Subject: Robot arm for our dispensing and handling cells

We build small assembly cells for makers of pumps and lamps. For these we need our own six-axis industrial robot arm, 200 a year. It lays adhesive beads and moves parts between fixtures, in a dry, fenced cell indoors.

It must carry 6 kg, tool included, with the load's centre up to 100 mm in front of the tool flange and 50 mm off its axis. The wrist centre must reach 1,464 mm from the base axis, because our cells are drawn round that. We need at least 270° of sweep about the base, and 90°/s there, 120°/s at shoulder and elbow and 240°/s at the wrist. It should return to a taught point within ±0.1 mm.

The arm stands on our pedestal: four M12 studs on a 334 mm square, on a top plate 420 mm square. Only the cable entry may overhang, at the rear. Tools fit an ISO 9409-1-40-4-M6 flange. Our 220 V cabinet is ready, and its two cables end in size 16B, 40-pole hoods. Our hoist takes 160 kg.

If the power fails, no axis may drop. After four days switched off the arm must start without homing. A fitter must be able to change any motor with the arm on its pedestal.

The arm without its cabinet should cost us no more than about €9,000 to build. The maker is a general machine shop that works with a nearby foundry. There is no money for permanent moulds or dies, and the shop can't grind gear teeth.

Please send us a layout and tell us plainly where it is tight.

The designer's answer:

**What the shoulder has to hold**

The worst static case is the arm stretched level with 6 kg, its centre 100 mm beyond the flange. I estimate 20 kg for the upper arm, 24 for the elbow with two motors, 0.08 for the cover of its belt, 8 for the forearm and 2.4 for the wrist. About the shoulder that gives 20 × 0.26 + 24 × 0.67 + 0.08 × 0.74 + 8 × 1.05 + 2.4 × 1.3 + 6 × 1.5 = 41.9 kg m, or 411 N m. This number governs most of the arm.

The reach is 170 mm from base axis to shoulder, 630 mm of upper arm, and 664 mm from elbow to wrist centre (650 along, 137 up). The sum is 1,464 mm.

I consider driving the elbow from the shoulder through a parallel link. That takes a 6.5 kg motor off the elbow and saves 6.5 × 0.63 × 9.81 = 40 N m. It also adds a link with its bearings, and limits how far the elbow folds. I keep the plain serial arm and accept a hard-worked shoulder.

The shoulder gets a size 40 cycloidal reducer, 121 to 1, rated 412 N m and 1,029 peak. Size 20, at 167 N m, is far too small here but suits the elbow: 8 × 0.42 + 2.4 × 0.66 + 6 × 0.88, plus a little for the elbow itself, comes to about 110 N m. Through 121 to 1 the 6 N m shoulder motor gives 726 N m and the 4 N m elbow motor 484 N m before losses, so the reducers set the limits. Their own bearings carry the joints.

**The links**

At the shoulder 1 N m is left, and every kilogram in the middle of the upper arm costs about 3. A welded steel arm needs thin walls to match aluminium in weight, and machining after it has warped. I choose A356 sand castings, aged to T6, for turntable, turret, upper arm, elbow, neck and forearm. A pattern is affordable at 200 a year, and a permanent mould is ruled out. The base stands still, so it is cast iron.

The upper arm lies beside the elbow, so the 40 kg beyond it also twist it: 40.4 × 9.81 × 0.14 = 55 N m. I make it 114 mm wide and 69 deep, with an 8 mm back between the hubs that closes it into a box. The shear there is 55,000 / (2 × 3,850 × 8) = 0.9 MPa, so stiffness decides, and a closed box is several times stiffer in torsion than an open channel. The tunnel inside carries the cables. Each hub has a well behind it, closed by two halves of 2 mm sheet round a split grommet.

**Seven cables through a turning base**

A motor on the base axis is simplest, but its shaft fills the middle, and the cables then have to wrap round the outside through the whole sweep. I use a hollow cycloidal reducer instead, 32.54 to 1, with a tube of 36 mm bore through it. The motor stands 87 mm behind the axis and drives an 88-tooth wheel with a 28-tooth pinion, 102 to 1 in all. Stretched out, the arm has about 55 kg m² about this axis, so the rated 490 N m gives 9 rad/s², or full speed in about 0.2 s.

The shop can't grind teeth, so both gears are hobbed 0.07 mm thin to leave room for growth in the quench. If none of that closes, their play at the wrist is 0.14 / 66 / 32.54 × 1,464 = 0.095 mm.

The range is ±155°. About 0.7 m of cable takes the twist, 155 / 0.7 = 221° a metre, and the cable is rated for 360. Two trunks and the earth wire go on in free loops on the shoulder and elbow axes. Behind the elbow cap the trunks plug into a junction block, so the leads of the four motors beyond can be changed alone.

**A wrist without motors in it**

With its motor in line ahead of the bending axis, the wrist grows by the motor's 95 mm. The load then hangs 307 mm from the wrist centre instead of 212, and alone puts 18 N m on the bending axis instead of 12.5, against 22 rated. So both 100 W motors lie across the forearm. One belt drives a strain wave unit in the fork's near cheek. The other drives a shaft through the far cheek, a pair of mitre gears and the last reducer. The last axis holds 6 × 9.81 × 0.05 = 3 N m of its 10. Turning the wrist also turns the tool, and the controller has to correct for that.

The forearm's roll needs little torque, but it needs a hole for five leads. A hollow size 25 unit with a 29 mm bore, rated 63 N m, settles it. Its 400 W motor sits beside the elbow, on a belt of 32 to 40 teeth. Left open, this belt could draw in the fingers of whoever teaches or services the arm inside the fence, so a fixed aluminium cover with 2 mm walls closes in belt and motor pulley. With its four screws it weighs 0.08 kg and costs the shoulder 0.6 N m. An 80 × 100 mm ball bearing in front helps the unit carry the forearm.

**Making the rest**

Round pieces are turned: roll housing, roll hub, adapter, trunnion and tool flange. Wrist body, connector plate, and the bracket and belt cover of the roll motor are milled from solid. Wrist motor plates and cable covers are cut by laser. The five domed covers are sand cast with draft, because plastic ones need moulds. Motors, reducers, belts, stock pulleys, mitre gears, bearings and seals are bought.

All six motors have spring-applied brakes and absolute encoders. A second encoder on each output would see the gear play, but with €9,000 for the whole arm I leave those out. Two lithium cells behind the connector plate keep the encoders counting. At under 1 mA, four days take less than 0.1 Ah.

**Putting it together**

The reducer, wheel and turntable go on the base, then the turret. The base motor is lowered through a 134 mm wide hatch under the tower cover. Shoulder drive and upper arm follow, then the elbow, built on the bench with its belt cover on. The forearm's four screws are driven through the root of its fork, so it goes on before the wrist and comes off only after it. The harness goes in made up, because glands, clamps and grommets are split. The connector plate draws out 90 mm on slack cores for wiring and for changing cells. Grease, zero notches and covers come last.

**What holds and what does not**

- Payload: to be tested. The shoulder needs 411 of 412 N m on estimated masses. It can hold the load, since its peak is 1,029, but the controller must keep accelerations low when the arm is stretched. Before release the moving parts and cables must be weighed; over 412, the upper arm must lose weight. Elbow and wrist have margin.
- Reach: met, 1,464 mm.
- Sweep: met, 310° against 270. Polyurethane pads stop it at ±159°; whether they can take the arm's 55 × 1.92² / 2 = 101 J at full speed, and the motor rotor's energy on top, is to be worked out and tested.
- Speed: met, with 110°/s at the base (90 asked), 146 and 134 at shoulder and elbow (120), and 273 or more at the wrist (240). At 240°/s the last three motors turn at 3,200 to 4,000 rpm, above their rated 3,000, so that is for short moves.
- Return within ±0.1 mm: to be tested. No encoder sits on an output, and gear play alone can take 0.095 mm at the wrist centre and more at the tool. At the flange it is 0.14 / 66 / 32.54 × 1,576 = 0.103 mm, and the reducer's own lost motion, commonly up to 1 arc-minute, can add 0.00029 × 1,576 = 0.46 mm. That is too much if a point is approached now from one side, now from the other. The controller must therefore bring the base axis to each point from the side on which it was taught, which makes some moves longer; whether the buyer's can is still to be asked. The axis turns back in the middle of many beads, so these must be taught in the direction they are laid.
- Mass: not shown. The estimate is 145 kg against 160, so the parts must be weighed before the hoist is used. Two M10 threads on the turret take lifting eyes, but as drawn the centre of mass lies above them and the arm would tip. A third sling, and a pose for it, must be worked out.
- Pedestal: met. The foot is 376 mm square on a 420 mm plate, with Ø14 holes on 334 mm; only the connector box overhangs.
- Tool flange, 220 V and 16B connectors: met, with four M6 on a 40 mm circle, 220 V motors and two 40-pole housings.
- Power failure: to be tested. All six motors have brakes, and the shoulder's must hold 411 / 121 = 3.4 N m. Their holding torques must be fixed in the motor order.
- Four days off: met, under 0.1 Ah from AA cells of about 2 Ah.
- Motor change on the pedestal: met for all six. The brake leaves with its motor, so the arm must be propped first, and the axis needs its zero set again. At the base motor the turret's cable clamp has to come off first, so that the loop above can be pushed aside. At the roll motor the belt cover comes off first.
- Cost: not costed; castings and bought parts must be quoted before release. Sand castings, stock motor frames, laser-cut plates and encoders on the motors only all serve it.

Two more weak spots. The covers have no gaskets, and the roll belt's stands 1.5 mm off the elbow, so the arm must stay in a dry, clean cell. The leads through the forearm's roll twist 180 / 0.57 = 316° a metre, close to their 360, and are likely to wear first; a twisting test must set when to change them.

design.py (build123d, millimetres) builds the pieces and their assembly, and ends with product, the parts list, where each made piece names the folder of its shop programs. Its other words: bodies: what moves as one, the first standing still; joins: how the copies of a body hold; joints: a tree, each at 0 in the pose drawn; couples: gears, screws, belts and cables; cables: drawn only; order: each copy with the way it comes from, and how far; show: about six seconds of the product at work; stands: false if it is held, hung or bolted down; mounted: what a wall, door or bench holds; yearly: how many are made in a year; spec: the ratings, loads, sizes and flows of such a product; drives: what moves each axis; tools: tool points with their payload; unit: two parts of one bought reducer or screw. Part 1 of 5:

FILE: design.py
"""Six-axis industrial robot arm, 6 kg, 1464 mm reach."""

import functools
import math
from collections import namedtuple

from build123d import *


# ---------------------------------------------------------------- skeleton and pose
SHOULDER_X, SHOULDER_Z = -170, 385
ARM_LENGTH, ELBOW_RISE, FORE_LENGTH = 630, 137, 650
BASE_TURN, ARM_LEAN, FORE_TILT, WRIST_TILT = -43, 32.7, 0.5, 4.5
RANGES = {"J1": (-155, 155), "J2": (-140, 65), "J3": (-75, 110), "J4": (-180, 180), "J5": (-115, 115), "J6": (-360, 360)}

# ---------------------------------------------------------------- shop and standard sizes
DRAFT_ANGLE = 1.2
DRAFT = math.tan(math.radians(DRAFT_ANGLE))
LEAD = 0.5  # lead-in chamfer of seats, spigots and shaft ends
SLIP, PRESS, SNUG = 0.02, 0.04, 0.02  # play of a pilot; grip of a pressed shank, and of a dowel or small bearing
RING_GRIP, END_FLOAT = 0.015, 1  # a thin bearing is tight on its shaft (m5); its outer ring slides in the seat and has so much room along it
SNAP_RING = (1.5, 2.3, 0.8)  # flat wire snap rings: thickness, width, depth of the groove
DIAMOND_SHANK = {3: 3.01, 4: 4.015, 5: 5.015, 8: 8.02, 10: 10.02}  # a diamond pin's press-fit shank, ground to ISO 286 p6
DIAMOND_PLAY, DIAMOND_LAND = 0.03, 0.2  # a diamond pin's head: its play, and the width of its two lands per diameter
DRILL_POINT = 140
STOCK, SPOT = 3, 1.5  # on the faces of a large casting that are machined; depth of a spot face
PITCH = {3: 0.5, 4: 0.7, 5: 0.8, 6: 1, 8: 1.25, 10: 1.5, 12: 1.75, 36: 1.5}
CORE = {3: 2.5, 4: 3.3, 5: 4.2, 6: 5, 8: 6.8, 10: 8.5, 36: 34.5}
CLEAR = {3: 3.4, 4: 4.5, 5: 5.5, 6: 6.6, 8: 9, 10: 11, 12: 14}
SINK = {3: 6.5, 4: 8, 5: 10, 6: 11, 8: 14, 10: 18, 12: 25}
HEAD = {3: (5.5, 2.5), 4: (7, 3), 5: (8.5, 4), 6: (10, 5), 8: (13, 6), 10: (16, 8)}  # ISO 4762: head, key
KEYS = {22: (6, 2.8), 14: (5, 2.3)}  # DIN 6885: width, height over the shaft
WASHER, TOOTHED_WASHER = {8: (8.4, 16, 1.6), 10: (10.5, 20, 2)}, (5.3, 10, 0.6)  # ISO 7089, DIN 6798
NUT = {5: (8, 4.7), 12: (18, 10.8)}  # ISO 4032
NOTCH = (3, 4, 26)  # width, depth and run of a zero notch: at 0 a 3 mm blade drops into those on both sides of a joint
O_CORD, O_DEPTH, O_WIDTH = 2, 1.55, 2.7  # O-rings and their grooves
O_CARRIER, O_DECK, O_CASE_Z, O_J1_Z = 58, 138, -8, 67  # bores of the face rings, and places of those on the cases

# ---------------------------------------------------------------- base
FOOT, FOOT_T, FOOT_R, ANCHOR_PITCH, STUD_LENGTH = 376, 24, 22, 334, 58
DRUM_R, DRUM_TOP, DRUM_BORE_R = 169, 169, 157
BOX_HALF, BOX_TOP, BOX_FACE, BOX_WALL = 74, 149, 262, 8
BOX_MID = (FOOT_T + BOX_TOP) / 2
DECK_UNDER, DECK_TOP, DECK_BOSS_R = 44, 56, 82
DRAIN_Y, DRAIN_Z, HOSE_D, FITTING_END = 42, 34, 8, 16  # J1's grease runs out under the deck, through a hose to a plug in the drum
FOOT_PINS = ((165, -120), (-165, 120))  # locating holes under the foot
PLATE_T, PLATE_HALF = 8, 72
PORT_OFFSET, PORT_FLANGE, PORT_CUT, PORT_HOLES = 35, (43, 113), (35, 82), (32, 103)  # size 16B bulkhead housing
POLE_GRID, POLE_D, POLE_DEPTH, INSERT_FACE, CODED_POLES = (6, 6, 4, 10), 3, 4, 33, ((-9, -27), (9, -27))  # each insert has another pole stopped by a coding pin
BOARD, BOARD_T, BOARD_HOLES, BOARD_PLUG, BOARD_RISE = (122, 44), 1.6, (114, 34), (-PORT_OFFSET, 12), 20
GUARD_POST, GUARD_T, BOARD_POST = 50, 1, 10
POST = GUARD_POST + GUARD_T + BOARD_POST
CELLS, HOLDER_HOLES = ((-3, 9.5), (-3, -9.5)), ((2.75, 6), (49.25, -6))  # plus pins of two AA holders, and their rivet holes from there

# ---------------------------------------------------------------- motors: frame, body, brake, encoder, pilot, bolt circle, screw, shaft, its length
Motor = namedtuple("Motor", "frame body brake encoder pilot pcd screw shaft reach")
BIG = Motor(130, 96, 42, 32, 110, 145, 8, 22, 40)
MID = Motor(60, 88, 24, 23, 50, 70, 5, 14, 30)
SMALL = Motor(40, 48, 27, 20, 30, 46, 4, 8, 25)
BIG_FLANGE, MID_FLANGE, SMALL_FLANGE = 12, 8, 6
BIG_SEAT, O_MOTOR, O_RECESS = 6, BIG.pilot, BIG.pilot + 2 * O_WIDTH  # depth of a large motor's seat; its O-ring sits on the spigot, in a recess at the seat's mouth
CAP_D, SOCKET_POWER, SOCKET_SIGNAL = 80, (80, -117), (66, -154)

# ---------------------------------------------------------------- reducers
# Ratios, torques and largest diameters are those of the trade sizes; lengths and bolt circles differ from maker to maker
# cycloidal: flange, its thickness, bolt circle, screws, screw, body, depth behind the seat, output, output face, output circle, output screw
Cyclo = namedtuple("Cyclo", "od t pcd n screw body depth out face out_pcd out_screw")
RV40 = Cyclo(190, 20, 175, 16, 8, 160, 24, 135, 43, 106, 10)
RV20 = Cyclo(145, 16, 133, 16, 6, 120, 20, 102, 37, 80, 8)
INPUT_D, INPUT_SEAL = 35, (35, 52, 7)
GREASE_WAY, GREASE_PCD = 5, 42  # grease goes in on the motor's side, through the gears and out at the hub
J1_OD, J1_BODY, J1_CARRIER, J1_HEIGHT, J1_FLANGE_T, J1_GRIP = 226, 182, 150, 72, 26, 53.5
J1_CASE_PCD, J1_CARRIER_PCD, J1_SLEEVE, J1_SLEEVE_PCD = 208, 120, (46, 66), 56
J4_OD, J4_T, J4_PCD, J4_BODY, J4_DEPTH, J4_FACE, J4_OUT, J4_OUT_PCD = 115, 9, 102, 90, 27.5, 21, 76, 57
J4_BORE, J4_SHAFT, J4_IN, J4_IN_PCD, J4_IN_END = 29, 35, 42, 35.5, -33.5
J5_OD, J5_T, J5_PCD, J5_BODY, J5_OUT, J5_FACE, J5_OUT_PCD = 79, 6, 71, 62, 54, 17, 34
J6_OD, J6_T, J6_PCD, J6_BODY, J6_DEPTH, J6_OUT, J6_FACE, J6_OUT_PCD = 72, 8, 65, 50, 22, 44, 35, 35
RATIO = {"J1": 32.54, "J2": 121, "J3": 121, "J4": 80, "J5": 100, "J6": 80}

# ---------------------------------------------------------------- J1 stage
MODULE, PINION_TEETH, WHEEL_TEETH, BACKLASH = 1.5, 28, 88, 0.07
J1_MOTOR_X = MODULE * (PINION_TEETH + WHEEL_TEETH) / 2
GEAR_Z, WHEEL_WIDTH, PINION_WIDTH, WHEEL_PILOT = 134, 16, 20, 3
TUBE1, TUBE1_TOP, TUBE1_SEAL, BUSH_BORE = (36, 40), 180, (40, 52, 7), 34
TABLE_R, TABLE_UNDER, TABLE_RING, TABLE_FOOT = 155, 151, (93, 123), 118

# ---------------------------------------------------------------- end stops
OVERRUN = 4  # degrees from the end of a range to the buffer
BUFFER, STOP_PAD = (24, 13), (30, 20, 24)  # polyurethane: J3's bush, and the pads of J1 and J2
DOG_ANGLE, DOG_R, DOG_Z, DOG_HALF = 30, 139, 134, 14  # the dog under the turntable, which carries J1's pads
WEDGE_R, WEDGE_Z = (123, 162), (100, 148)  # the wedge in the base, which they meet

# ---------------------------------------------------------------- harness
# each cable: diameter, connector (-1 power, 1 signal), place in that connector's bundle, and place in the bundle through J1
Lead = namedtuple("Lead", "d port at_port in_tube")
HARNESS = {"power trunk": Lead(14, -1, (0, -5), (-7, -3)), "signal trunk": Lead(10, 1, (0, -3.5), (-3, 9)), "earth": Lead(4, -1, (9.5, -2), (11, -5.5)),
           "J1 power": Lead(9, -1, (-4.7, 6), (3.5, -9)), "J2 power": Lead(9, -1, (4.7, 6), (6, 0)), "J1 encoder": Lead(6, 1, (3.2, 4.3), (5.5, 11)), "J2 encoder": Lead(6, 1, (-3.2, 4.3), (11, 6))}
TRUNKS = {"power trunk": (-6.5, 0), "signal trunk": (9, 0), "earth": (3, 9)}  # those that go on up the arm, and their places in its glands and clamps
# a split clamp that is drawn against a wall from outside: half its length, its height, how far its bores lie from the wall, and their (diameter, place)
Clamp = namedtuple("Clamp", "half high rise bores")
BASE_CLAMP, TURRET_CLAMP, CLAMP_T, CLAMP_PLATE = Clamp(52, 42, 24, ((26, -PORT_OFFSET), (18, PORT_OFFSET))), Clamp(29, 52, 32, ((31, 0),)), 16, 6
BASE_CLAMP_X, CELLAR_Z, LOOP_X, LOOP_TOP, TURRET_CLAMP_Z = 200, 14, -14, 384, 300
JACKET_END, SLACK_X, SLACK_TOP, TAIL_Z, TAIL_D = BASE_CLAMP_X + 10, (223, 239), 134, 62, 2.5  # the jackets end past the base's clamp, and the loose cores lie in slack loops
JUNCTION, SOCKET_DEPTH, TRUNK_PLUG, LEAD_PLUG, LEAD_SOCKETS = (50, 36, 53), 6, (15, 30, 16), (10, 14, 12), (12, 18)

# ---------------------------------------------------------------- turret
SKIRT_R, SKIRT_Z, SKIRT_TOP, SKIRT_PCD = 187, 172, 188, 294
SKIRT_ANGLES = (54, 90, 126, -54, -90, -126)
TOWER_FRONT, TOWER_BACK, TOWER_HALF, TOWER_R, WALL = -132, 167, 89, 43, 8
TOP_X, TOP_Z, TOP_SLOPE, RIM_T = -58, 405, 19, 10
BARREL_R, BARREL_NEAR, BARREL_FAR = 106, -135, 92
FLARE_R, FLARE_Y, BARREL_BLEND = 110, (73, 86), 5
LOBE_R, LOBE_DROP, LOBE_BLEND, LOBE_DEPTH = 48, 105, 120, 76
J2_SEAT_Y, J2_WALL, MOTOR_PAD_R = 56, (10, 31), 85
J2_STOPS = ((90 - RANGES["J2"][1] - OVERRUN, -1), (90 - RANGES["J2"][0] + OVERRUN, 1))  # where the arm points when its block meets a pad, and on which side
J2_PAD_R, J2_PAD_Y, J2_LUG_Y, J2_LUG_BACK = 136, 83, 72, ((152, 66), (100, 100), (30, 100))
J2_PORT_ANGLE, J2_PORT_Y, J2_PORT_R = 215, 22, 64
EYE_X, EYE_Y, EYE_R, EYE_TOP, PAD_HALF = 38, 128, 16, 277, 110
GLAND_D, TURRET_GLAND = 36, (-6, 217)
PEAR_LEVELS, PEAR_SCREW_R, PEAR_ANGLES, PEAR_FLOOR = ((0, 1), (40, 5), (80, 35)), 95, (0, 70, 180, 245), 15
LID_FRONT, LID_BACK, LID_HALF, LID_H, LID_SLANT, LID_CORNER = -4, 234, 84, 33, (16, 32), 27
LID_RELIEF = (58, 70.5)  # its far front corner gives way to J2's rear stop
LID_SCREWS = ((99, 74), (99, -74), (212, 62), (212, -62))

# ---------------------------------------------------------------- upper arm
ARM_HALF, HUB2_R, HUB3_R, HUB2_BLEND, HUB3_BLEND = 57, 104, 85, 150, 60
ARM_NEAR, ARM_PARTING, ARM_FAR, POCKET_DEPTH, POCKET_R = 95, 121, 164, 22, 6
ARM_WALL, CHANNEL_Y, HUB_FLOOR, SHEET = 12, 126, 121, 2
BACK_WALL, BACK_SPAN, COVER_LAP = 8, (125, 520), 18  # between the hubs the arm is a closed box
POCKETS = (((120, 22), (120, 48), (200, 46), (228, 10), (178, 10), (168, 22)), ((220, 46), (291, 46), (291, 10), (248, 10)),
           ((305, 46), (345, 46), (345, 10), (305, 10)), ((359, 46), (421, 46), (393, 10), (359, 10)),
           ((439, 46), (483, 46), (455, 10), (411, 10)), ((501, 46), (516, 28), (530, 10), (473, 10)))
BLOCK_AT, BLOCK = 143, (40, 28, 16)
BLOCK_BED, TONGUE = 1, (14, 8)  # the block lies on a milled bed, and its tongue in a slot takes the blow
STOP_R, STOP_ANGLE, STOP_LUGS, LUG_R, LUG_Y = 104, 159, (159, -56), 11, 82
TRUNK_Y, CLAMPS_AT, GROMMET_HOLE, ARM_LOOP = 138, (84, 550), 40, 232

# ---------------------------------------------------------------- elbow
TUBE_R, TUBE_FRONT, TUBE_BACK, TUBE_WALL = 82, -138, 95, 9
FLAT_Y, FLAT_HALF = 80, 52
BOSS_R, BOSS_NEAR, BOSS_FAR, J3_SEAT_Y = 82, -33, FLAT_Y, 62
ADAPTER_R, ADAPTER_T, ADAPTER_FLAT, ADAPTER_PILOT = 83, 12, 61, 80
GUSSET_HALF, POST_FAR, PIN_D, PIN_HEAD, PIN_END = 8, 70, 16, (24, 5), 93
GUSSET_BEVEL = 1  # the gusset's rims are cast broken
CAP_LEVELS, CAP_SCREW_R, CAP_FLOOR = ((0, 0), (33, 1), (49, 18)), 72, 10
LEAD_HOLE, ELBOW_GLAND = (64, 116, 25), (30, 164)
J3_PORT_ANGLE, J3_PORT_Y, WEB_T = 315, 42.5, 14
MOTOR4_X, MOTOR4_Z, MOTOR4_PLATE = -82, 131, (12, 77, 92)
MOTOR4_FOOT = (10, 52, 42)
BELT_COVER = (23, 2, 1.5)  # over J4's belt and motor pulley: height, wall, and the gap that it leaves at the elbow
ROLL_R, ROLL_LENGTH, ROLL_PCD, ROLL_BEARING, ROLL_SEAL = 81, 56, 138, (80, 100, 10), (100, 120, 12)
HUB_FACE, HUB_FLOOR_T, NECK_PILOT = 66, 8, 138
TUBE4, CABLE_WAY, CAP_LOOP = (22, 27), 30, (128, 86)
WRIST_LEADS = ((5, 3, 3), (4, 3, -3), (5, -3, 3), (4, -3, -3), (3, 0, 8))  # diameter, and place beside and above the axis of J4
NECK_R, NECK_FLANGE_T, NECK_PCD, NECK_TUBE_R, NECK_RIB, NECK_TIP_R = 74, 11, 121, 46, 17, 48.5
NECK_LIP, NECK_WALL, NECK_END_T, FORE_PILOT, SPIGOT = HUB_FACE - ROLL_LENGTH - 1, 6.5, 13.5, 45, 3

# ---------------------------------------------------------------- forearm and wrist
FORE_R, FORE_HALF, COVER_SPAN, FORE_BACK = 48, 55, 280, 330
FORK_HALF, FORK_END, BAY, BAY_HALF, LEDGE_Y = 34, 88, (98, 308), 39, 42  # inside
COVER_LEVELS, COVER_SCREW, COVER_ROWS = ((0, 0), (4, 0.3), (18, 18)), 43.5, (82, 198)
J5_SEAT_Y, FORK_BEARING, FORK_BEARING_Y = -41, (60, 78, 10), 38
DRIVER_WAY, BEVEL_SEAL = 14, (10, 19, 7)
MOTOR_PLATE, MOTOR_PLATE_SLOTS = (58, 74, 4), (38, 62)
WRIST_R, WRIST_HALF, WRIST_FRONT, WRIST_BORE, WRIST_FLOOR = 41, 32, 73, 44, -15
TRUNNION_PCD, TRUNNION_END, SHAFT_BEARING, SHAFT_BEARINGS_Y, SHAFT_D = 52, 50, (10, 22, 6), (24, 40), 8
MITRE_MODULE, MITRE_TEETH, MITRE_BACK = 1.25, 20, 24
NOSE_D, NOSE_END, TOOL_T = 57, 33, 12
TOOL_PCD, TOOL_SPIGOT, TOOL_RECESS, TOOL_PIN = 40, 50, 25, 6  # ISO 9409-1-40-4-M6

# ---------------------------------------------------------------- belts: pitch, width, back, land, half a tooth, groove (depth, mouth, root), flange
Belt = namedtuple("Belt", "pitch width back land tooth groove flange")
HTD5 = Belt(5, 10, 1.17, 0.57, ((0.58, 1.94), (1.07, 1.6), (1.43, 0.97), (1.55, 0)), (2.16, 3.25, 3.05), 1.5)
HTD3 = Belt(3, 9, 0.8, 0.38, ((0.35, 1.15), (0.65, 0.94), (0.87, 0.55), (0.95, 0)), (1.28, 2, 1.84), 1.2)
J4_TEETH, J4_MOTOR_TEETH, J4_BELT_TEETH, J4_BELT_Z, J4_PULLEY_W = 40, 32, 85, -35, 12
WRIST_TEETH, J5_BELT_TEETH, J6_BELT_TEETH, PULLEY_Y, PULLEY_HUB = 24, 126, 176, 47.5, 7.5


def sin(a):
    return math.sin(math.radians(a))


def cos(a):
    return math.cos(math.radians(a))


def polar(r, a):
    return r * cos(a), r * sin(a)


def pitch_r(belt, teeth):
    return belt.pitch * teeth / (2 * math.pi)


def centres(belt, teeth, first, second):
    """The distance at which a belt of so many teeth lies taut on its pulleys."""
    free, step = belt.pitch * (teeth - (first + second) / 2), pitch_r(belt, first) - pitch_r(belt, second)
    return (free + math.sqrt(free ** 2 - 8 * step ** 2)) / 4


def facing(at, way):
    """A frame on a face, its z out of the metal."""
    return Location(Plane(at, x_dir=(0, 1, 0) if abs(way[0]) == 1 else (1, 0, 0), z_dir=way))


def ring(face, pcd, angles, start=0):
    angles = [start + 360 * k / angles for k in range(angles)] if isinstance(angles, int) else angles
    return [face * Pos(*polar(pcd / 2, a)) for a in angles]


def spots(face, points):
    return [face * Pos(*p) for p in points]


def corners(face, width, height):
    return spots(face, [(i * width / 2, j * height / 2) for i in (1, -1) for j in (1, -1)])


def below(places, depth):
    return [p * Pos(0, 0, -depth) for p in places]


def within(frame, places):
    """The same places, seen from a piece that stands at frame."""
    return [frame.inverse() * p for p in places]


def level(z):
    return Pos(0, 0, z)


def radial(face, r, angle):
    """A place on a face, its x pointing away from the middle."""
    return face * Rot(0, 0, angle) * Pos(r, 0)


def round_y(r, y, angle):
    """A frame on a barrel about y, its z out of the metal."""
    return Rot(0, -angle, 0) * facing((r, y, 0), REAR)


FLIP, NEAR, FAR, FRONT, REAR = Rot(180, 0, 0), (0, -1, 0), (0, 1, 0), (-1, 0, 0), (1, 0, 0)

# the links' frames; the turret's is the product's
BASE = Rot(0, 0, BASE_TURN)
ARM = Pos(SHOULDER_X, 0, SHOULDER_Z) * Rot(0, ARM_LEAN - 90, 0)
ELBOW = Pos((ARM * Pos(ARM_LENGTH, 0, 0)).position) * Rot(0, FORE_TILT, 0)
FORE = ELBOW * Pos(-FORE_LENGTH, 0, ELBOW_RISE)
WRIST = FORE * Rot(0, WRIST_TILT, 0)

# in the base
BOX = facing((BOX_FACE, 0, BOX_MID), REAR)
PORTS = spots(level(PLATE_T), [(-PORT_OFFSET, 0), (PORT_OFFSET, 0)])
BOARD_SEAT = Pos(0, BOARD_RISE, -POST) * Rot(0, 180, 0)
J1_SEAT = level(DECK_TOP)
BASE_EARTH = Pos(112, -66, DECK_TOP - SPOT) * Rot(0, 0, 25)
BASE_CLAMP_SEAT = Pos(BASE_CLAMP_X, 0, FOOT_T + BOX_WALL) * Rot(0, 0, 90)
DRAIN = Pos(0, DRAIN_Y, DECK_UNDER - 4) * FLIP
DRAIN_INLET, DRAIN_PORT = facing((0, DRUM_BORE_R - 1, DRAIN_Z), NEAR), facing((0, DRUM_R, DRAIN_Z), FAR)
TUBE_MOUTHS = [level(DECK_UNDER - 4) * FLIP, level(TUBE1_TOP)]
# in the turret
J1_MOTOR = Pos(J1_MOTOR_X, 0, SKIRT_Z) * Rot(0, 180, 0)
J2_SEAT = facing((SHOULDER_X, J2_SEAT_Y, SHOULDER_Z), FAR)
J2_MOTOR = J2_SEAT * level(J2_WALL[0] - J2_SEAT_Y) * Rot(0, 0, 62)
PEAR = facing((SHOULDER_X, BARREL_NEAR, SHOULDER_Z), NEAR)
LID = Pos(TOP_X, 0, TOP_Z) * Rot(0, TOP_SLOPE, 0)
DOG = Rot(0, 0, DOG_ANGLE)
J1_PADS = [DOG * Pos(DOG_R, s * DOG_HALF, DOG_Z) * Rot(-s * (90 + DRAFT_ANGLE), 0, 0) * Rot(0, 0, 90) for s in (-1, 1)]
J2_PAD_BACK = BLOCK[1] / 2 + STOP_PAD[2]
J2_PADS = [PEAR * Rot(0, 0, a) * facing((J2_PAD_R, s * J2_PAD_BACK, BARREL_NEAR - J2_PAD_Y), (0, -s, 0)) for a, s in J2_STOPS]
J2_PORT = Pos(SHOULDER_X, 0, SHOULDER_Z) * round_y(BARREL_R, J2_PORT_Y, J2_PORT_ANGLE)
TURRET_CLAMP_SEAT = Pos(LOOP_X, TOWER_HALF - WALL - (TURRET_CLAMP_Z - SKIRT_TOP) * DRAFT, TURRET_CLAMP_Z) * Rot(90 + DRAFT_ANGLE, 0, 0)
TURRET_PORT = facing((TURRET_GLAND[0], PAD_HALF + 4, TURRET_GLAND[1]), FAR)
TURRET_EARTH = Pos(-40, -58, SKIRT_Z) * Rot(0, 0, 180)
# in the upper arm
HUBS = spots(facing((0, 0, 0), FAR), [(0, 0), (ARM_LENGTH, 0)])
ARM_BACK = facing((0, ARM_FAR, 0), FAR)
ARM_FACE = facing((0, ARM_NEAR, 0), NEAR)
BLOCK_SEAT = ARM_FACE * Pos(BLOCK_AT, 0, -BLOCK_BED)
COVER_HALVES = [ARM_BACK, ARM_BACK * level(SHEET) * FLIP]
CLAMP_SEATS = spots(facing((0, CHANNEL_Y + 2, 0), FAR), [(x, 0) for x in CLAMPS_AT])
ARM_EARTH = facing((105, CHANNEL_Y - SPOT, 28), FAR)
# in the elbow
J3_SEAT = facing((0, J3_SEAT_Y, 0), FAR)
ADAPTER = facing((0, BOSS_NEAR - ADAPTER_T, 0), FAR)
J3_PORT = round_y(BOSS_R + 1, J3_PORT_Y, J3_PORT_ANGLE)
PIN_SEAT = facing((STOP_R * cos(STOP_ANGLE), -GUSSET_HALF, STOP_R * sin(STOP_ANGLE)), NEAR)
J4_SEAT = facing((TUBE_FRONT, 0, ELBOW_RISE), FRONT)
J4_SPAN = centres(HTD5, J4_BELT_TEETH, J4_TEETH, J4_MOTOR_TEETH)
J4_BELT_ANGLE = 180 - math.degrees(math.asin((ELBOW_RISE - MOTOR4_Z) / J4_SPAN))
MOTOR4_Y = J4_SPAN * cos(J4_BELT_ANGLE)
J4_MOTOR = facing((MOTOR4_X, MOTOR4_Y, MOTOR4_Z), FRONT)
BELT_COVER_SEAT = J4_MOTOR * level(MOTOR4_PLATE[0])
CAP = facing((TUBE_BACK, 0, ELBOW_RISE), REAR)
ELBOW_EARTH = CAP * Pos(70.5, 0) * Rot(0, 0, 152)
JUNCTION_SEAT = facing((0, 0, ELBOW_GLAND[1]), REAR)
TRUNK_SOCKETS = [facing((ELBOW_GLAND[0] + TRUNKS[name][0], JUNCTION[0] / 2, ELBOW_GLAND[1]), FAR) for name in ("power trunk", "signal trunk")]
MOTOR_SOCKETS = spots(JUNCTION_SEAT * level(JUNCTION[2]), [((k - 1.5) * LEAD_SOCKETS[0], s * LEAD_SOCKETS[1] / 2) for k in range(4) for s in (1, -1)])  # J3 to J6: power above, encoder below
LEAD_PORT = facing((LEAD_HOLE[0], -FLAT_Y, LEAD_HOLE[1]), NEAR)
ELBOW_PORT = facing((ELBOW_GLAND[0], FLAT_Y, ELBOW_GLAND[1]), FAR)
NECK = J4_SEAT * level(HUB_FACE)
NECK_LENGTH = FORE_LENGTH - FORE_BACK + TUBE_FRONT - HUB_FACE
# in the forearm; side -1 is that of J5's belt, side 1 that of J6's
J5_SEAT = facing((0, J5_SEAT_Y, 0), FAR)
TRUNNION = facing((0, 0, 0), FAR)
SIDE = {s: facing((0, 0, 0), (0, s, 0)) for s in (-1, 1)}
WRIST_SPAN = {s: centres(HTD3, n, WRIST_TEETH, WRIST_TEETH) for s, n in ((-1, J5_BELT_TEETH), (1, J6_BELT_TEETH))}
WRIST_MOTOR = {s: SIDE[s] * Pos(WRIST_SPAN[s], 0, LEDGE_Y) for s in SIDE}
COVERS = {s: SIDE[s] * level(FORE_HALF) for s in SIDE}
FORE_EARTH = SIDE[-1] * Pos(236, 31.5, LEDGE_Y)
# in the wrist
J6_SEAT = facing((J6_T - WRIST_FRONT, 0, 0), FRONT)
TOOL = J6_SEAT * level(J6_FACE)
WRIST_PORTS = [round_y(WRIST_R + 0.5, 0, a) for a in (60, -60)]

# ---------------------------------------------------------------- zero marks: a pair of notches across each joint, and at J5 a pair of holes for a 4 mm pin
J1_MARK_R, J2_MARK_R, J3_MARK_R, J4_MARK_R, J6_MARK_R = DRUM_R - 5, HUB2_R - 2, BOSS_R - 2, NECK_R - 0.5, NOSE_D / 2 - 0.5
NOTCHES = {
    "Base": [radial(level(DRUM_TOP), J1_MARK_R, 0)],
    "Turret": [radial(level(SKIRT_Z) * FLIP, J1_MARK_R, 0), radial(J2_SEAT * level(BARREL_FAR - J2_SEAT_Y), J2_MARK_R, 180)],
    "Upper arm": [radial(ARM_FACE, J2_MARK_R, 90), radial(ARM_FACE * Pos(ARM_LENGTH, 0), J3_MARK_R, -90)],
    "Elbow housing": [radial(J3_SEAT * level(BOSS_FAR - J3_SEAT_Y), J3_MARK_R, 0)],
    "Roll housing": [radial(level(ROLL_LENGTH), J4_MARK_R, 0)],
    "Neck": [radial(level(-NECK_LIP) * FLIP, J4_MARK_R, 0)],
    "J6 reducer housing": [radial(level(NOSE_END), J6_MARK_R, 0)],
    "Tool flange": [radial(FLIP, J6_MARK_R, 0)],
}
J5_MARK, J5_MARK_D = radial(SIDE[1], COVER_SCREW, 150), 4

# ---------------------------------------------------------------- screws: size, length, grip, and the places under their heads
# Grade 12.9, set with thread locker; where head or thread bears on aluminium they are tightened as grade 8.8
Screws = namedtuple("Screws", "m length grip places")
ANCHORS = corners(level(FOOT_T), ANCHOR_PITCH, ANCHOR_PITCH)
PLATE_SCREWS = Screws(5, 20, PLATE_T, corners(level(PLATE_T), 126, 105))
PORT_SCREWS = Screws(4, 12, 5, [p for port in PORTS for p in corners(port * level(5), *PORT_HOLES)])
POSTS = corners(Pos(0, BOARD_RISE, 0) * FLIP, *BOARD_HOLES)
BOARD_SCREWS = Screws(3, 6, BOARD_T, below(POSTS, -POST - BOARD_T))
BASE_CLAMP_SCREWS, TURRET_CLAMP_SCREWS = (Screws(5, wall + c.high, wall + c.high - CLAMP_PLATE, spots(level(-wall) * FLIP, [(-x, 0), (x, 0)])) for c, wall, x in ((BASE_CLAMP, BOX_WALL, 12), (TURRET_CLAMP, WALL, 22)))
PAD_SCREWS = Screws(4, 12, 4, spots(level(4), [(-8, 0), (8, 0)]))
EARTH_SCREW = Screws(5, 10, 1 + TOOTHED_WASHER[2], [level(1 + TOOTHED_WASHER[2])])
CARRIER_SCREWS = Screws(10, 70, J1_GRIP, ring(J1_SEAT * level(J1_GRIP), J1_CARRIER_PCD, 8, 22.5))  # they bear on the hardened carrier, inside the deck's O-ring
WHEEL_SCREWS = Screws(4, 16, 10, ring(level(GEAR_Z + 10), J1_SLEEVE_PCD, 6))
TABLE_SCREWS = Screws(8, 45, 29, ring(J1_SEAT * level(J1_HEIGHT + 29), J1_CASE_PCD, 8, 22.5))
BIG_SCREWS = Screws(8, 25, BIG_FLANGE, ring(level(-BIG_FLANGE) * FLIP, BIG.pcd, 4, 45))
J3_MOTOR_SCREWS = BIG_SCREWS._replace(length=40, grip=BIG_FLANGE + ADAPTER_T)
INPUT_SCREWS = Screws(6, 25, 10, [level(BIG.reach + 10)])
JUNCTION_SCREWS = Screws(5, 16, 6, spots(level(6), [(-32, 0), (32, 0)]))
SKIRT_SCREWS = Screws(8, 25, 7, ring(level(SKIRT_Z + 7), SKIRT_PCD, SKIRT_ANGLES))
J2_SCREWS = Screws(8, 35, RV40.t, ring(level(RV40.t), RV40.pcd, RV40.n, 11.25))
J3_SCREWS = Screws(6, 30, RV20.t, ring(level(RV20.t), RV20.pcd, RV20.n, 11.25))
HUB_SEAT_Y = J2_SEAT_Y + RV40.face
HUB2_SCREWS = Screws(10, 35, 20, ring(HUBS[0] * level(HUB_SEAT_Y + 20), RV40.out_pcd, 8, 22.5))
HUB3_SCREWS = Screws(8, 35, 20, ring(HUBS[1] * level(HUB_SEAT_Y + 20), RV20.out_pcd, 8, 22.5))
HUB_SEATS = [hub * level(HUB_SEAT_Y) * FLIP for hub in HUBS]
HUB_PLUGS = [radial(hub * level(HUB_FLOOR), 18, a) for hub, a in zip(HUBS, (180, 0))]
BLOCK_SCREWS = Screws(6, 30, 9 + TONGUE[1], spots(level(9), [(-11, 0), (11, 0)]))
CLAMP_SCREWS = Screws(4, 30, 24, spots(level(24), [(0, 19), (0, -19)]))
RIM_SCREWS = Screws(4, 10, SHEET, ring(level(SHEET), 2 * HUB2_R - 14, (75, 165, 195, 285)) + ring(Pos(ARM_LENGTH, 0, SHEET), 2 * HUB3_R - 14, (15, 100, 260, 345)))
LAP_SCREWS = RIM_SCREWS._replace(places=spots(level(SHEET), [(x, s * 28) for x in (BACK_SPAN[0] + COVER_LAP / 2, BACK_SPAN[1] - COVER_LAP / 2) for s in (1, -1)]))
CHANNEL_SCREWS = RIM_SCREWS._replace(places=RIM_SCREWS.places + LAP_SCREWS.places)
PEAR_SCREWS = Screws(5, 25, PEAR_FLOOR - SPOT, ring(level(PEAR_FLOOR - SPOT), 2 * PEAR_SCREW_R, PEAR_ANGLES))
LID_SCREW_SET = Screws(5, 16, 7, spots(level(7), LID_SCREWS))
CAP_SCREWS = Screws(5, 20, CAP_FLOOR - SPOT, ring(level(CAP_FLOOR - SPOT), 2 * CAP_SCREW_R, 3, 60))
J4_SCREWS = Screws(4, 20, J4_T, ring(level(J4_T), J4_PCD, 12))
ROLL_SCREWS = Screws(5, 30, 20, ring(level(20), ROLL_PCD, 8, 22.5))
ROLL_PORT_ANGLES = (135, 315)  # outlet below and inlet above
ROLL_PLUGS = [Rot(0, 0, a) * facing((ROLL_R, 0, 26), REAR) for a in ROLL_PORT_ANGLES]
HUB4_SCREWS = Screws(4, 14, HUB_FLOOR_T + 0.5, ring(level(J4_FACE + HUB_FLOOR_T + 0.5), J4_OUT_PCD, 12))
PULLEY4_SCREWS = Screws(3, 12, 7.5, ring(level(J4_IN_END - 7.5) * FLIP, J4_IN_PCD, 6))
MOTOR4_NUTS = ring(level(6), MID.pcd, 4, 45)
MOTOR4_SCREWS = Screws(5, 20, MID_FLANGE + 6, ring(level(-MID_FLANGE) * FLIP, MID.pcd, 4, 45))
PLATE4_ROOT = -MOTOR4_Y - FLAT_Y
PLATE4_SCREWS = Screws(5, 14, 4.5, corners(facing((PLATE4_ROOT - 4.5, 0, -24), FRONT), 32, 16))
BELT_COVER_X = (PLATE4_ROOT - MOTOR4_PLATE[1], PLATE4_ROOT - BELT_COVER[2])
BELT_COVER_SCREWS = Screws(3, 30, BELT_COVER[0], corners(Pos(sum(BELT_COVER_X) / 2, 0, BELT_COVER[0]), BELT_COVER_X[1] - BELT_COVER_X[0] - 8, MOTOR4_PLATE[2] - 8))
NECK_SCREWS = Screws(6, 14, 6, ring(level(6), NECK_PCD, [rib + a for rib in (0, 90, 180, 270) for a in (22.5, 45, 67.5)]))
FORE_SCREWS = Screws(8, 35, 20, corners(level(NECK_LENGTH + 20), 36, 48))
J5_SCREWS = Screws(3, 12, J5_T, ring(level(-J5_T) * FLIP, J5_PCD, 8, 22.5))
WRIST_SCREWS = Screws(4, 10, 4.5, ring(level(J5_FACE + 4.5), J5_OUT_PCD, 10))
TRUNNION_SCREWS = Screws(3, 25, TRUNNION_END - WRIST_HALF, ring(level(TRUNNION_END), TRUNNION_PCD, 6, 30))
J6_SCREWS = Screws(4, 16, J6_T, ring(level(J6_T), J6_PCD, (60, 120, 240, 300)))
TOOL_SCREWS = Screws(3, 12, 7, ring(level(7), J6_OUT_PCD, 8, 22.5))
SMALL_SCREWS = Screws(4, 10, SMALL_FLANGE, ring(level(-SMALL_FLANGE) * FLIP, SMALL.pcd, 4, 45))
LEDGE_SCREWS = Screws(4, 12, MOTOR_PLATE[2], corners(level(MOTOR_PLATE[2]), *MOTOR_PLATE_SLOTS))
COVER_SCREWS = Screws(4, 12, 4, spots(level(4), [(-COVER_SCREW, 0), (COVER_SPAN + COVER_SCREW, 0), *[(x, s * COVER_SCREW) for x in COVER_ROWS for s in (1, -1)]]))

# ---------------------------------------------------------------- dowels: size, length, and their places on the face into which half of each is pressed
# Where a close pilot or a round dowel centres the piece, the pin that clocks it is a diamond pin; the x of its place lies on the line between the two
Dowels = namedtuple("Dowels", "d length places diamond", defaults=(False,))
SKIRT_DOWELS = Dowels(8, 16, [radial(level(SKIRT_Z), 141, a) for a in (72, -108)])
HUB2_DOWEL = Dowels(10, 24, [radial(HUB_SEATS[0], RV40.out_pcd / 2, 180)], diamond=True)
HUB3_DOWEL = Dowels(8, 20, [radial(HUB_SEATS[1], RV20.out_pcd / 2, 0)], diamond=True)
HUB4_DOWELS = Dowels(4, 10, ring(level(J4_FACE) * FLIP, J4_OUT_PCD, (15, 165)))
NECK_DOWEL = Dowels(5, 10, ring(Pos(), NECK_PCD, (0,)))
FORE_DOWEL = Dowels(5, 10, [radial(level(NECK_LENGTH), 32, 0)], diamond=True)
WRIST_DOWEL = Dowels(4, 10, [radial(J5_SEAT * level(J5_FACE) * FLIP, 22.5, 18)], diamond=True)
TOOL_DOWEL = Dowels(3, 8, [radial(FLIP, J6_OUT_PCD / 2, 180)], diamond=True)

# ---------------------------------------------------------------- holes
# kind: drilled, tapped, reamed, bored (a seat with a lead-in) or milled; sink: (diameter, height) of the counterbore over the place
Holes = namedtuple("Holes", "kind places d depth through sink", defaults=(False, None))


def passing(screws, sink=0, frame=Pos(), wide=None):
    """Clearance holes for a set of screws."""
    return Holes("drilled", [frame * p for p in screws.places], CLEAR[screws.m], screws.grip, True, (wide or SINK[screws.m], sink) if sink else None)


def holding(screws, frame=Pos(), through=0):
    """Their tapped holes: blind, or through a wall so thick."""
    depth = through or math.ceil(screws.length - screws.grip + 1.5 * PITCH[screws.m])
    return Holes("tapped", [frame * p for p in below(screws.places, screws.grip)], screws.m, depth, bool(through))


def under(screws, washer):
    """A set of screws as the work sees it under their washers."""
    return screws._replace(grip=screws.grip - washer[2], places=below(screws.places, washer[2]))


def gripping(dowels, frame=Pos()):
    """The holes that dowels are pressed into."""
    return Holes("reamed", [frame * p for p in dowels.places], dowels.d - SNUG, dowels.length / 2)


def locating(dowels, frame=Pos()):
    """The holes that slip over them."""
    return Holes("reamed", [frame * p * FLIP for p in dowels.places], dowels.d, dowels.length / 2 + 1)


def motor_seat(flange):
    """The seat of a large motor's spigot, under the recess for its O-ring."""
    return {"O-ring recess": Holes("milled", [flange * FLIP], O_RECESS, O_DEPTH), "motor seat": Holes("bored", [flange * level(O_DEPTH) * FLIP], BIG.pilot, BIG_SEAT - O_DEPTH)}


def drilled_depth(h):
    """How deep the drill's full diameter goes in a blind hole."""
    return h.depth + {"tapped": 2 * PITCH.get(h.d, 1), "reamed": 1}.get(h.kind, 0)


def drill_size(h):
    return CORE[h.d] if h.kind == "tapped" else round(h.d - 0.2, 1) if h.kind == "reamed" else h.d


def revolved(points):
    with BuildPart() as solid:
        with BuildSketch(Plane.XZ):
            Polygon(*points, align=None)
        revolve(axis=Axis.Z)
    return solid.part


def cutter(h):
    """What one hole takes away."""
    r, core = h.d / 2, drill_size(h) / 2
    top = [(0, h.sink[1]), (h.sink[0] / 2, h.sink[1]), (h.sink[0] / 2, 0), (r, 0)] if h.sink else [(0, 0), (r + LEAD, 0), (r, -LEAD)] if h.kind == "bored" else [(0, 0), (r, 0)]
    if h.through or h.kind in ("bored", "milled"):
        return revolved([*top, (r, -h.depth), (0, -h.depth)])
    step = [(core, -h.depth), (core, -drilled_depth(h))] if core < r else []
    return revolved([*top, (r, -h.depth), *step, (0, -drilled_depth(h) - core / math.tan(math.radians(DRILL_POINT / 2)))])


def cut_holes(table):
    """Takes a table of holes out of the part that is being built."""
    for h in table.values():
        tool = cutter(h)
        add([p * tool for p in h.places], mode=Mode.SUBTRACT)


def threads(*holes):
    return [{"male": False, "d": h.d, "pitch": PITCH[h.d], "from": list(p.position), "to": list((p * level(-h.depth)).position)} for h in holes for p in h.places]


# ---------------------------------------------------------------- shared ways of building
def contour(steps, inside=False):
    """The (radius, z) line of turned steps (diameter, from, to), with a lead-in at each outer corner."""
    out, points = -1 if inside else 1, []
    for k, (d, z0, z1) in enumerate(steps):
        r = d / 2
        first, last = (min(out * (d - steps[j][0]) / 2, LEAD) if j in range(len(steps)) else LEAD for j in (k - 1, k + 1))
        points += [(r - out * first, z0), (r, z0 + LEAD)] if first > 0 and d else [(r, z0)]
        points += [(r, z1 - LEAD), (r - out * last, z1)] if last > 0 and d else [(r, z1)]
    return [p for p, q in zip(points, [None, *points]) if not q or math.dist(p, q) > 1e-6]


def turned(outside, bore=None):
    return revolved(contour(outside) + contour(bore or [(0, outside[0][1], outside[-1][2])], True)[::-1])


def bored(steps):
    return revolved([(0, steps[0][1]), *contour(steps, True), (0, steps[-1][2])])


def lofted(outline, levels, frame=Pos()):
    """A solid through outline(inset) at each (z, inset) of a frame."""
    return Solid.make_loft([(frame * level(z) * outline(inset)).face().outer_wire() for z, inset in levels], ruled=True)


def rounded(points, radii):
    with BuildSketch() as sketch:
        Polygon(*points, align=None)
        for p, r in zip(points, radii if isinstance(radii, (list, tuple)) else [radii] * len(points)):
            if r:
                fillet(sketch.vertices().sort_by_distance((*p, 0))[0], r)
    return sketch.sketch


def rectangle(x0, x1, y0, y1, radii=0):
    return rounded([(x0, y0), (x1, y0), (x1, y1), (x0, y1)], radii)


def slot(a, b, r):
    with BuildSketch() as sketch:
        SlotCenterPoint(((a[0] + b[0]) / 2, (a[1] + b[1]) / 2), b, 2 * r)
    return sketch.sketch


def prism(sketch, z0, z1, frame=Pos()):
    return frame * level(z0) * Solid.extrude(sketch.face(), (0, 0, z1 - z0))


def rod(r, z0, z1, frame=Pos(), r1=None):
    return frame * level(z0) * (Solid.make_cylinder(r, z1 - z0) if r1 is None else Solid.make_cone(r, r1, z1 - z0))


def block(x0, x1, y0, y1, z0, z1):
    return Pos(x0, y0, z0) * Solid.make_box(x1 - x0, y1 - y0, z1 - z0)


def keyway(shaft, z0, z1, play=0.0):
    width, high = KEYS[shaft]
    return block(0, shaft / 2 + high - 5 * play, play - width / 2, width / 2 - play, z0, z1)


def face_groove(bore):
    return rod(bore / 2 + O_WIDTH, -O_DEPTH, 0) - rod(bore / 2, -2, 0)


def snap_groove(shaft, z):
    """The (diameter, from, to) of the groove for the snap ring under a bearing that stands at z."""
    return shaft - 2 * SNAP_RING[2], z - SNAP_RING[0] - 0.1, z


def cut_groove(d, z0, z1):
    add(rod(d / 2 + SNAP_RING[1], z0, z1) - rod(d / 2, z0, z1), mode=Mode.SUBTRACT)


def cut_notches(piece):
    width, depth, run = NOTCH
    add([prism(slot((0, 0), (run, 0), width / 2), -depth, 0, p) for p in NOTCHES[piece]], mode=Mode.SUBTRACT)


# ================================================================ base
def base_skin(stock=0):
    """The casting's outside; stock is what the machined faces carry before they are cut."""
    rise = BOX_TOP - FOOT_T
    half = BOX_HALF - rise * DRAFT
    with BuildPart() as skin:
        add(rod(DRUM_R, FOOT_T, DRUM_TOP + stock, r1=DRUM_R - (DRUM_TOP + stock - FOOT_T) * DRAFT))
        add(prism(rounded([(-BOX_HALF, FOOT_T), (BOX_HALF, FOOT_T), (half, BOX_TOP), (-half, BOX_TOP)], [0, 0, 4, 4]), 100, BOX_FACE + stock, facing((0, 0, 0), REAR)))
        fillet(skin.edges(Select.NEW).filter_by_position(Axis.Z, FOOT_T + 1, DRUM_TOP), 6)
        add(lofted(lambda i: rectangle(i - FOOT / 2, FOOT / 2 - i, i - FOOT / 2, FOOT / 2 - i, FOOT_R - i), ((-stock, (FOOT_T + stock) * DRAFT), (FOOT_T, 0))))
        fillet([e for e in skin.edges().filter_by_position(Axis.Z, FOOT_T - 0.01, FOOT_T + 0.01) if max(abs(e.center().X), abs(e.center().Y)) < FOOT / 2 - 9], 5)
    return skin.part


def base_room(stock=0):
    """Gear room, cable cellar and connector box"""
    inner, high = BOX_HALF - BOX_WALL - 2, (BOX_TOP - FOOT_T) / 2 - BOX_WALL
    with BuildPart() as well:
        add(rod(DRUM_BORE_R, DECK_TOP, DRUM_TOP + stock + 1))
        fillet(well.edges().sort_by(Axis.Z)[0], 6)
        add(rod(DECK_BOSS_R + 3, DECK_TOP, DECK_TOP + 3 + stock, r1=DECK_BOSS_R - stock), mode=Mode.SUBTRACT)
        flank = [(Rot(0, 0, RANGES["J1"][1] + OVERRUN) * Pos(r, DOG_HALF + STOP_PAD[2])).position for r in WEDGE_R]
        add(prism(rounded([(p.X, p.Y) for p in flank] + [(p.X, -p.Y) for p in flank[::-1]], 3), *WEDGE_Z, DOG), mode=Mode.SUBTRACT)  # J1's stop
    with BuildPart() as cellar:
        add(rod(DRUM_BORE_R, -stock - 1, DECK_UNDER))
        fillet(cellar.edges().sort_by(Axis.Z)[-1], 6)
        add(rod(DECK_BOSS_R, DECK_UNDER - 4, DECK_UNDER, r1=DECK_BOSS_R + 4), mode=Mode.SUBTRACT)
        for a in (45, 135, 225, 315):  # ribs
            add(prism(rectangle(DECK_BOSS_R - 8, DRUM_BORE_R + 9, -5, 5, 4), 14, DECK_UNDER, Rot(0, 0, a)), mode=Mode.SUBTRACT)
    with BuildPart() as box:
        add(prism(rectangle(-inner, inner, -high, high, 6), 140 - BOX_FACE, stock + 1, BOX))
        for p in below(PLATE_SCREWS.places, PLATE_T):  # corner bosses
            add(rod(9, -30, stock + 1, BOX * p), mode=Mode.SUBTRACT)
    with BuildPart() as room:
        add([well.part, cellar.part, box.part])
        add(prism(rectangle(96, 150, -45, 45, 12), DECK_UNDER - 14, DECK_TOP + 10))  # the harness drops through here
    return room.part


BASE_HOLES = {
    "anchor holes": Holes("drilled", below(ANCHORS, SPOT), CLEAR[12], FOOT_T - SPOT, True, (SINK[12], SPOT)),
    "carrier seat": Holes("bored", [J1_SEAT * level(3)], J1_CARRIER, 3),
    "tube collar": Holes("milled", [J1_SEAT], 52, 4),
    "tube seat": Holes("bored", [J1_SEAT * level(-4)], TUBE1[1], DECK_TOP - DECK_UNDER, True),
    "carrier threads": holding(CARRIER_SCREWS, through=DECK_TOP - DECK_UNDER + 4),
    "tooling holes": Holes("drilled", ring(J1_SEAT, 250, (70, 110, 250, 290)), 6.6, DECK_TOP - DECK_UNDER, True),
    "earth thread": holding(EARTH_SCREW, BASE_EARTH, DECK_TOP - DECK_UNDER - SPOT)._replace(sink=(14, SPOT)),
    "plate threads": holding(PLATE_SCREWS, BOX),
    "clamp holes": passing(BASE_CLAMP_SCREWS._replace(grip=BOX_WALL), frame=BASE_CLAMP_SEAT),
    "drain": Holes("tapped", [J1_SEAT * Pos(0, DRAIN_Y)], 8, DECK_TOP - DECK_UNDER + 4, True),
    "drain port": Holes("tapped", [DRAIN_PORT], 8, DRUM_R - DRUM_BORE_R + 1, True),
    "locating holes": Holes("reamed", spots(FLIP, FOOT_PINS), 10, 12),
}


def make_base():
    with BuildPart() as base:
        add(base_skin())
        add([base_room(), J1_SEAT * face_groove(O_DECK)], mode=Mode.SUBTRACT)
        cut_holes(BASE_HOLES)
        cut_notches("Base")
    return base.part


PLATE_OUTLINE = rectangle(-PLATE_HALF, PLATE_HALF, BOX_MID - BOX_TOP, BOX_TOP - BOX_MID, 2)
PLATE_WINDOW = rectangle(-PORT_CUT[0] / 2, PORT_CUT[0] / 2, -PORT_CUT[1] / 2, PORT_CUT[1] / 2, 4)
PLATE_HOLES = {"screw holes": passing(PLATE_SCREWS), "connector threads": holding(PORT_SCREWS, through=PLATE_T),
               "post threads": Holes("tapped", below([p * FLIP for p in POSTS], -PLATE_T), 3, PLATE_T, True)}


def make_connector_plate():
    with BuildPart() as plate:
        extrude(PLATE_OUTLINE, PLATE_T)
        add([prism(PLATE_WINDOW, -PLATE_T, 0, p) for p in PORTS], mode=Mode.SUBTRACT)
        cut_holes(PLATE_HOLES)
    return plate.part


def make_battery_board():
    with BuildPart() as board:
        with BuildSketch():
            Rectangle(*BOARD)
            with GridLocations(*BOARD_HOLES, 2, 2):
                Circle(1.6, mode=Mode.SUBTRACT)
            with Locations(*CELLS), Locations(*HOLDER_HOLES):
                Circle(1.3, mode=Mode.SUBTRACT)
        extrude(amount=BOARD_T)
    return board.part


def make_board_guard():  # it keeps the motor cores off the board
    with BuildPart() as guard:
        with BuildSketch():
            RectangleRounded(*BOARD, 2)
            with GridLocations(*BOARD_HOLES, 2, 2):
                Circle(CLEAR[3] / 2, mode=Mode.SUBTRACT)
        extrude(amount=GUARD_T)
    return guard.part


# ================================================================ J1
J1_TUBE = [(TUBE1[1] + 1.5 * PRESS, DECK_UNDER - 4 - DECK_TOP, -4), (50, -4, -0.5), (TUBE1[1], -0.5, TUBE1_TOP - DECK_TOP)]

J1_TUBE_BORE = [(TUBE1[0], J1_TUBE[0][1], J1_TUBE[-1][2])]


def make_j1_cable_tube():
    with BuildPart() as tube:
        add(turned(J1_TUBE, J1_TUBE_BORE))
    return tube.part


def gear_outline(teeth):
    """Involute teeth of 20 degrees, with a tooth space on +x."""
    r = MODULE * teeth / 2
    base, root, tip = r * cos(20), r - 1.25 * MODULE, r + MODULE
    involute = lambda radius: math.degrees(math.sqrt(max((radius / base) ** 2 - 1, 0)) - math.acos(min(base / radius, 1)))
    half = lambda radius: 90 / teeth - math.degrees(BACKLASH / 2 / r) + involute(r) - involute(radius)
    edges = []
    for k in range(teeth):
        mid = 360 * (k + 0.5) / teeth
        up, down = ([polar(x, mid + s * half(x)) for x in (root, r - 0.1 * MODULE, tip)] for s in (-1, 1))
        edges += [Edge.make_three_point_arc(*up), Edge.make_line(up[-1], down[-1]), Edge.make_three_point_arc(*down[::-1]), Edge.make_line(down[0], polar(root, mid + 360 / teeth - half(root)))]
    return Face(Wire(edges))


WHEEL_BLANK = [(MODULE * (WHEEL_TEETH + 2), -WHEEL_PILOT, WHEEL_WIDTH - WHEEL_PILOT)]
WHEEL_BORE = [(J1_SLEEVE[1], -WHEEL_PILOT, 0), (J1_SLEEVE[0], 0, WHEEL_WIDTH - WHEEL_PILOT)]
WHEEL_HOLES = {"screw holes": passing(WHEEL_SCREWS, WHEEL_WIDTH - WHEEL_PILOT - WHEEL_SCREWS.grip, level(-GEAR_Z))}


def make_centre_wheel():
    with BuildPart() as wheel:
        add(prism(gear_outline(WHEEL_TEETH), *WHEEL_BLANK[0][1:]))
        add(bored(WHEEL_BORE), mode=Mode.SUBTRACT)
        cut_holes(WHEEL_HOLES)
    return wheel.part


PINION_LENGTH = BIG.reach - 4.5
PINION_HUB, PINION_NOSE = 34, (25, 1.5)  # the nose bears on the shaft's shoulder and keeps the hub off the motor's face
HUB_END = PINION_LENGTH - PINION_NOSE[1]
PINION_BLANK = [(MODULE * (PINION_TEETH + 2), 0, PINION_WIDTH), (PINION_HUB, PINION_WIDTH, HUB_END), (PINION_NOSE[0], HUB_END, PINION_LENGTH)]
PINION_BORE = [(BIG.shaft, 0, PINION_LENGTH)]
PINION_SEAT = level(BIG.reach + 0.5) * FLIP


def make_pinion():
    with BuildPart() as pinion:
        add(prism(gear_outline(PINION_TEETH), 0, PINION_WIDTH))
        add(turned([(PINION_HUB, 1, HUB_END), PINION_BLANK[-1]]))
        add([bored(PINION_BORE), keyway(BIG.shaft, 0, PINION_LENGTH)], mode=Mode.SUBTRACT)
    return pinion.part


def turntable_skin(stock=0):
    ring_h = TABLE_UNDER - TABLE_FOOT + stock
    with BuildPart() as skin:
        add(revolved([(0, stock), (TABLE_R, stock), (TABLE_R - 0.5, TABLE_UNDER - SKIRT_Z), (TABLE_RING[1] + 1, TABLE_UNDER - SKIRT_Z), (TABLE_RING[1] + 1 - ring_h / 30, TABLE_FOOT - SKIRT_Z - stock),
                      (TABLE_RING[0] - 1 + ring_h / 30, TABLE_FOOT - SKIRT_Z - stock), (TABLE_RING[0] - 1, TABLE_UNDER - SKIRT_Z), (0, TABLE_UNDER - SKIRT_Z)]))
        fillet([e for e in skin.edges().filter_by(GeomType.CIRCLE) if abs(e.arc_center.Z - TABLE_UNDER + SKIRT_Z) < 0.01 and e.radius < TABLE_RING[1] + 2], 4)
        add(lofted(lambda i: rectangle(TABLE_RING[1] - 10, DOG_R + STOP_PAD[1] / 2 + 2 - i, i - DOG_HALF, DOG_HALF - i, 2),
                   [(z - SKIRT_Z, (DOG_Z - z) * DRAFT) for z in (DOG_Z - STOP_PAD[0] / 2, TABLE_UNDER + 1)], DOG))
    return skin.part


def pad_threads(pads):
    return holding(PAD_SCREWS._replace(places=[pad * p for pad in pads for p in PAD_SCREWS.places]))


TABLE = level(SKIRT_Z)
TABLE_PLUGS = ring(TABLE, 122, (275,))  # under the hatch, beside the motor
TURNTABLE_HOLES = {name: h._replace(places=within(TABLE, h.places)) for name, h in {
    "case seat": Holes("bored", [level(TABLE_FOOT) * FLIP], J1_OD, DECK_TOP + J1_HEIGHT - TABLE_FOOT),
    "case screw holes": passing(TABLE_SCREWS, SKIRT_Z - DECK_TOP - J1_HEIGHT - TABLE_SCREWS.grip),
    **motor_seat(J1_MOTOR),
    "pinion room": Holes("milled", [J1_MOTOR * FLIP * level(-BIG_SEAT)], 48, SKIRT_Z - BIG_SEAT - DECK_TOP - J1_HEIGHT, True),
    "seal seat": Holes("bored", [TABLE], TUBE1_SEAL[1], TUBE1_SEAL[2]),
    "tube way": Holes("milled", [TABLE * level(-TUBE1_SEAL[2])], TUBE1[1] + 4, SKIRT_Z - TABLE_UNDER - TUBE1_SEAL[2], True),
    "motor threads": holding(BIG_SCREWS, J1_MOTOR),
    "skirt threads": holding(SKIRT_SCREWS, through=SKIRT_Z - TABLE_UNDER),
    "earth thread": holding(EARTH_SCREW, TURRET_EARTH),
    "dowel holes": gripping(SKIRT_DOWELS),
    "grease port": Holes("tapped", TABLE_PLUGS, 8, SKIRT_Z - TABLE_UNDER, True),
    "pad threads": pad_threads(J1_PADS),
}.items()}


def make_turntable():
    with BuildPart() as table:
        add(turntable_skin())
        cut_holes(TURNTABLE_HOLES)
    return table.part


# ================================================================ turret
def pear(inset):
    """The shoulder's outline: the barrel, and a lobe for the motor's plugs."""
    big, small, blend = BARREL_R - inset, LOBE_R - inset, LOBE_BLEND + inset
    lobe = Vector(BARREL_R - LOBE_R, -LOBE_DROP)
    a, b = BARREL_R + LOBE_BLEND, LOBE_R + LOBE_BLEND
    turn = math.degrees(math.atan2(lobe.Y, lobe.X) - math.acos((a * a + lobe.length ** 2 - b * b) / (2 * a * lobe.length)))
    centre = Vector(*polar(a, turn))
    on_big, on_small = Vector(*polar(big, turn)), lobe + (centre - lobe).normalized() * small
    with BuildSketch() as sketch:
        with BuildLine():
            ThreePointArc((big, 0), (0, big), on_big)
            RadiusArc(on_big, on_small, blend)
            ThreePointArc(on_small, lobe + Vector(0, -small), (big, -LOBE_DROP))
            Line((big, -LOBE_DROP), (big, 0))
        make_face()
    return sketch.sketch


def tower_plan(inset):
    return rectangle(TOWER_FRONT + inset, TOWER_BACK - inset, inset - TOWER_HALF, TOWER_HALF - inset, [30 - inset, TOWER_R - inset, TOWER_R - inset, 30 - inset])


def tower(inset, z0, over_lid):
    """The tower from z0 up to its sloping top."""
    with BuildPart() as body:
        add(lofted(tower_plan, [(z, inset + (z - SKIRT_TOP) * DRAFT) for z in (z0, TOP_Z + 40)]))
        add(LID * block(-200, 400, -200, 200, over_lid, 200), mode=Mode.SUBTRACT)
    return body.part


def pad_plan(inset):
    """The pad on each side of the tower, with the boss for a lifting eye."""
    r, x0, x1, y = EYE_R - inset, -70 + inset, EYE_X + EYE_R + 4 - inset, PAD_HALF - inset
    half = [(x0, y), (EYE_X - r, y), (EYE_X - r, EYE_Y + r), (EYE_X + r, EYE_Y + r), (x1, TOWER_HALF - 10)]
    radii = [8 - inset, 4 + inset, r - 0.5, r - 0.5, 0]
    return rounded(half + [(x, -y) for x, y in half[::-1]], radii + radii[::-1])


def at_j2_stop(stop, outline, y0, y1, r=2):
    """A prism along y from an outline of (radius, distance from the arm's middle) at one of J2's stops."""
    angle, side = stop
    return prism(rounded([(u, side * w) for u, w in outline][::side], r), BARREL_NEAR - y1, BARREL_NEAR - y0, PEAR * Rot(0, 0, angle))


def j2_lug(stop):
    """A lug on the barrel's far end, which backs a stop pad"""
    return at_j2_stop(stop, [(J2_LUG_BACK[-1][0], J2_PAD_BACK), (J2_LUG_BACK[0][0], J2_PAD_BACK), *J2_LUG_BACK], J2_LUG_Y, BARREL_FAR)


def j2_pad_nook(wall=0):
    """The rear pad lies a little sunk in the tower's rim"""
    u0, u1, back = J2_PAD_R - STOP_PAD[0] / 2 - 4 - wall, J2_LUG_BACK[0][0] + 4, J2_PAD_BACK + wall
    return at_j2_stop(J2_STOPS[0], [(u0, 0), (u1, 0), (u1, back), (u0, back)], J2_LUG_Y - wall * 0.6, BARREL_FAR + 2)
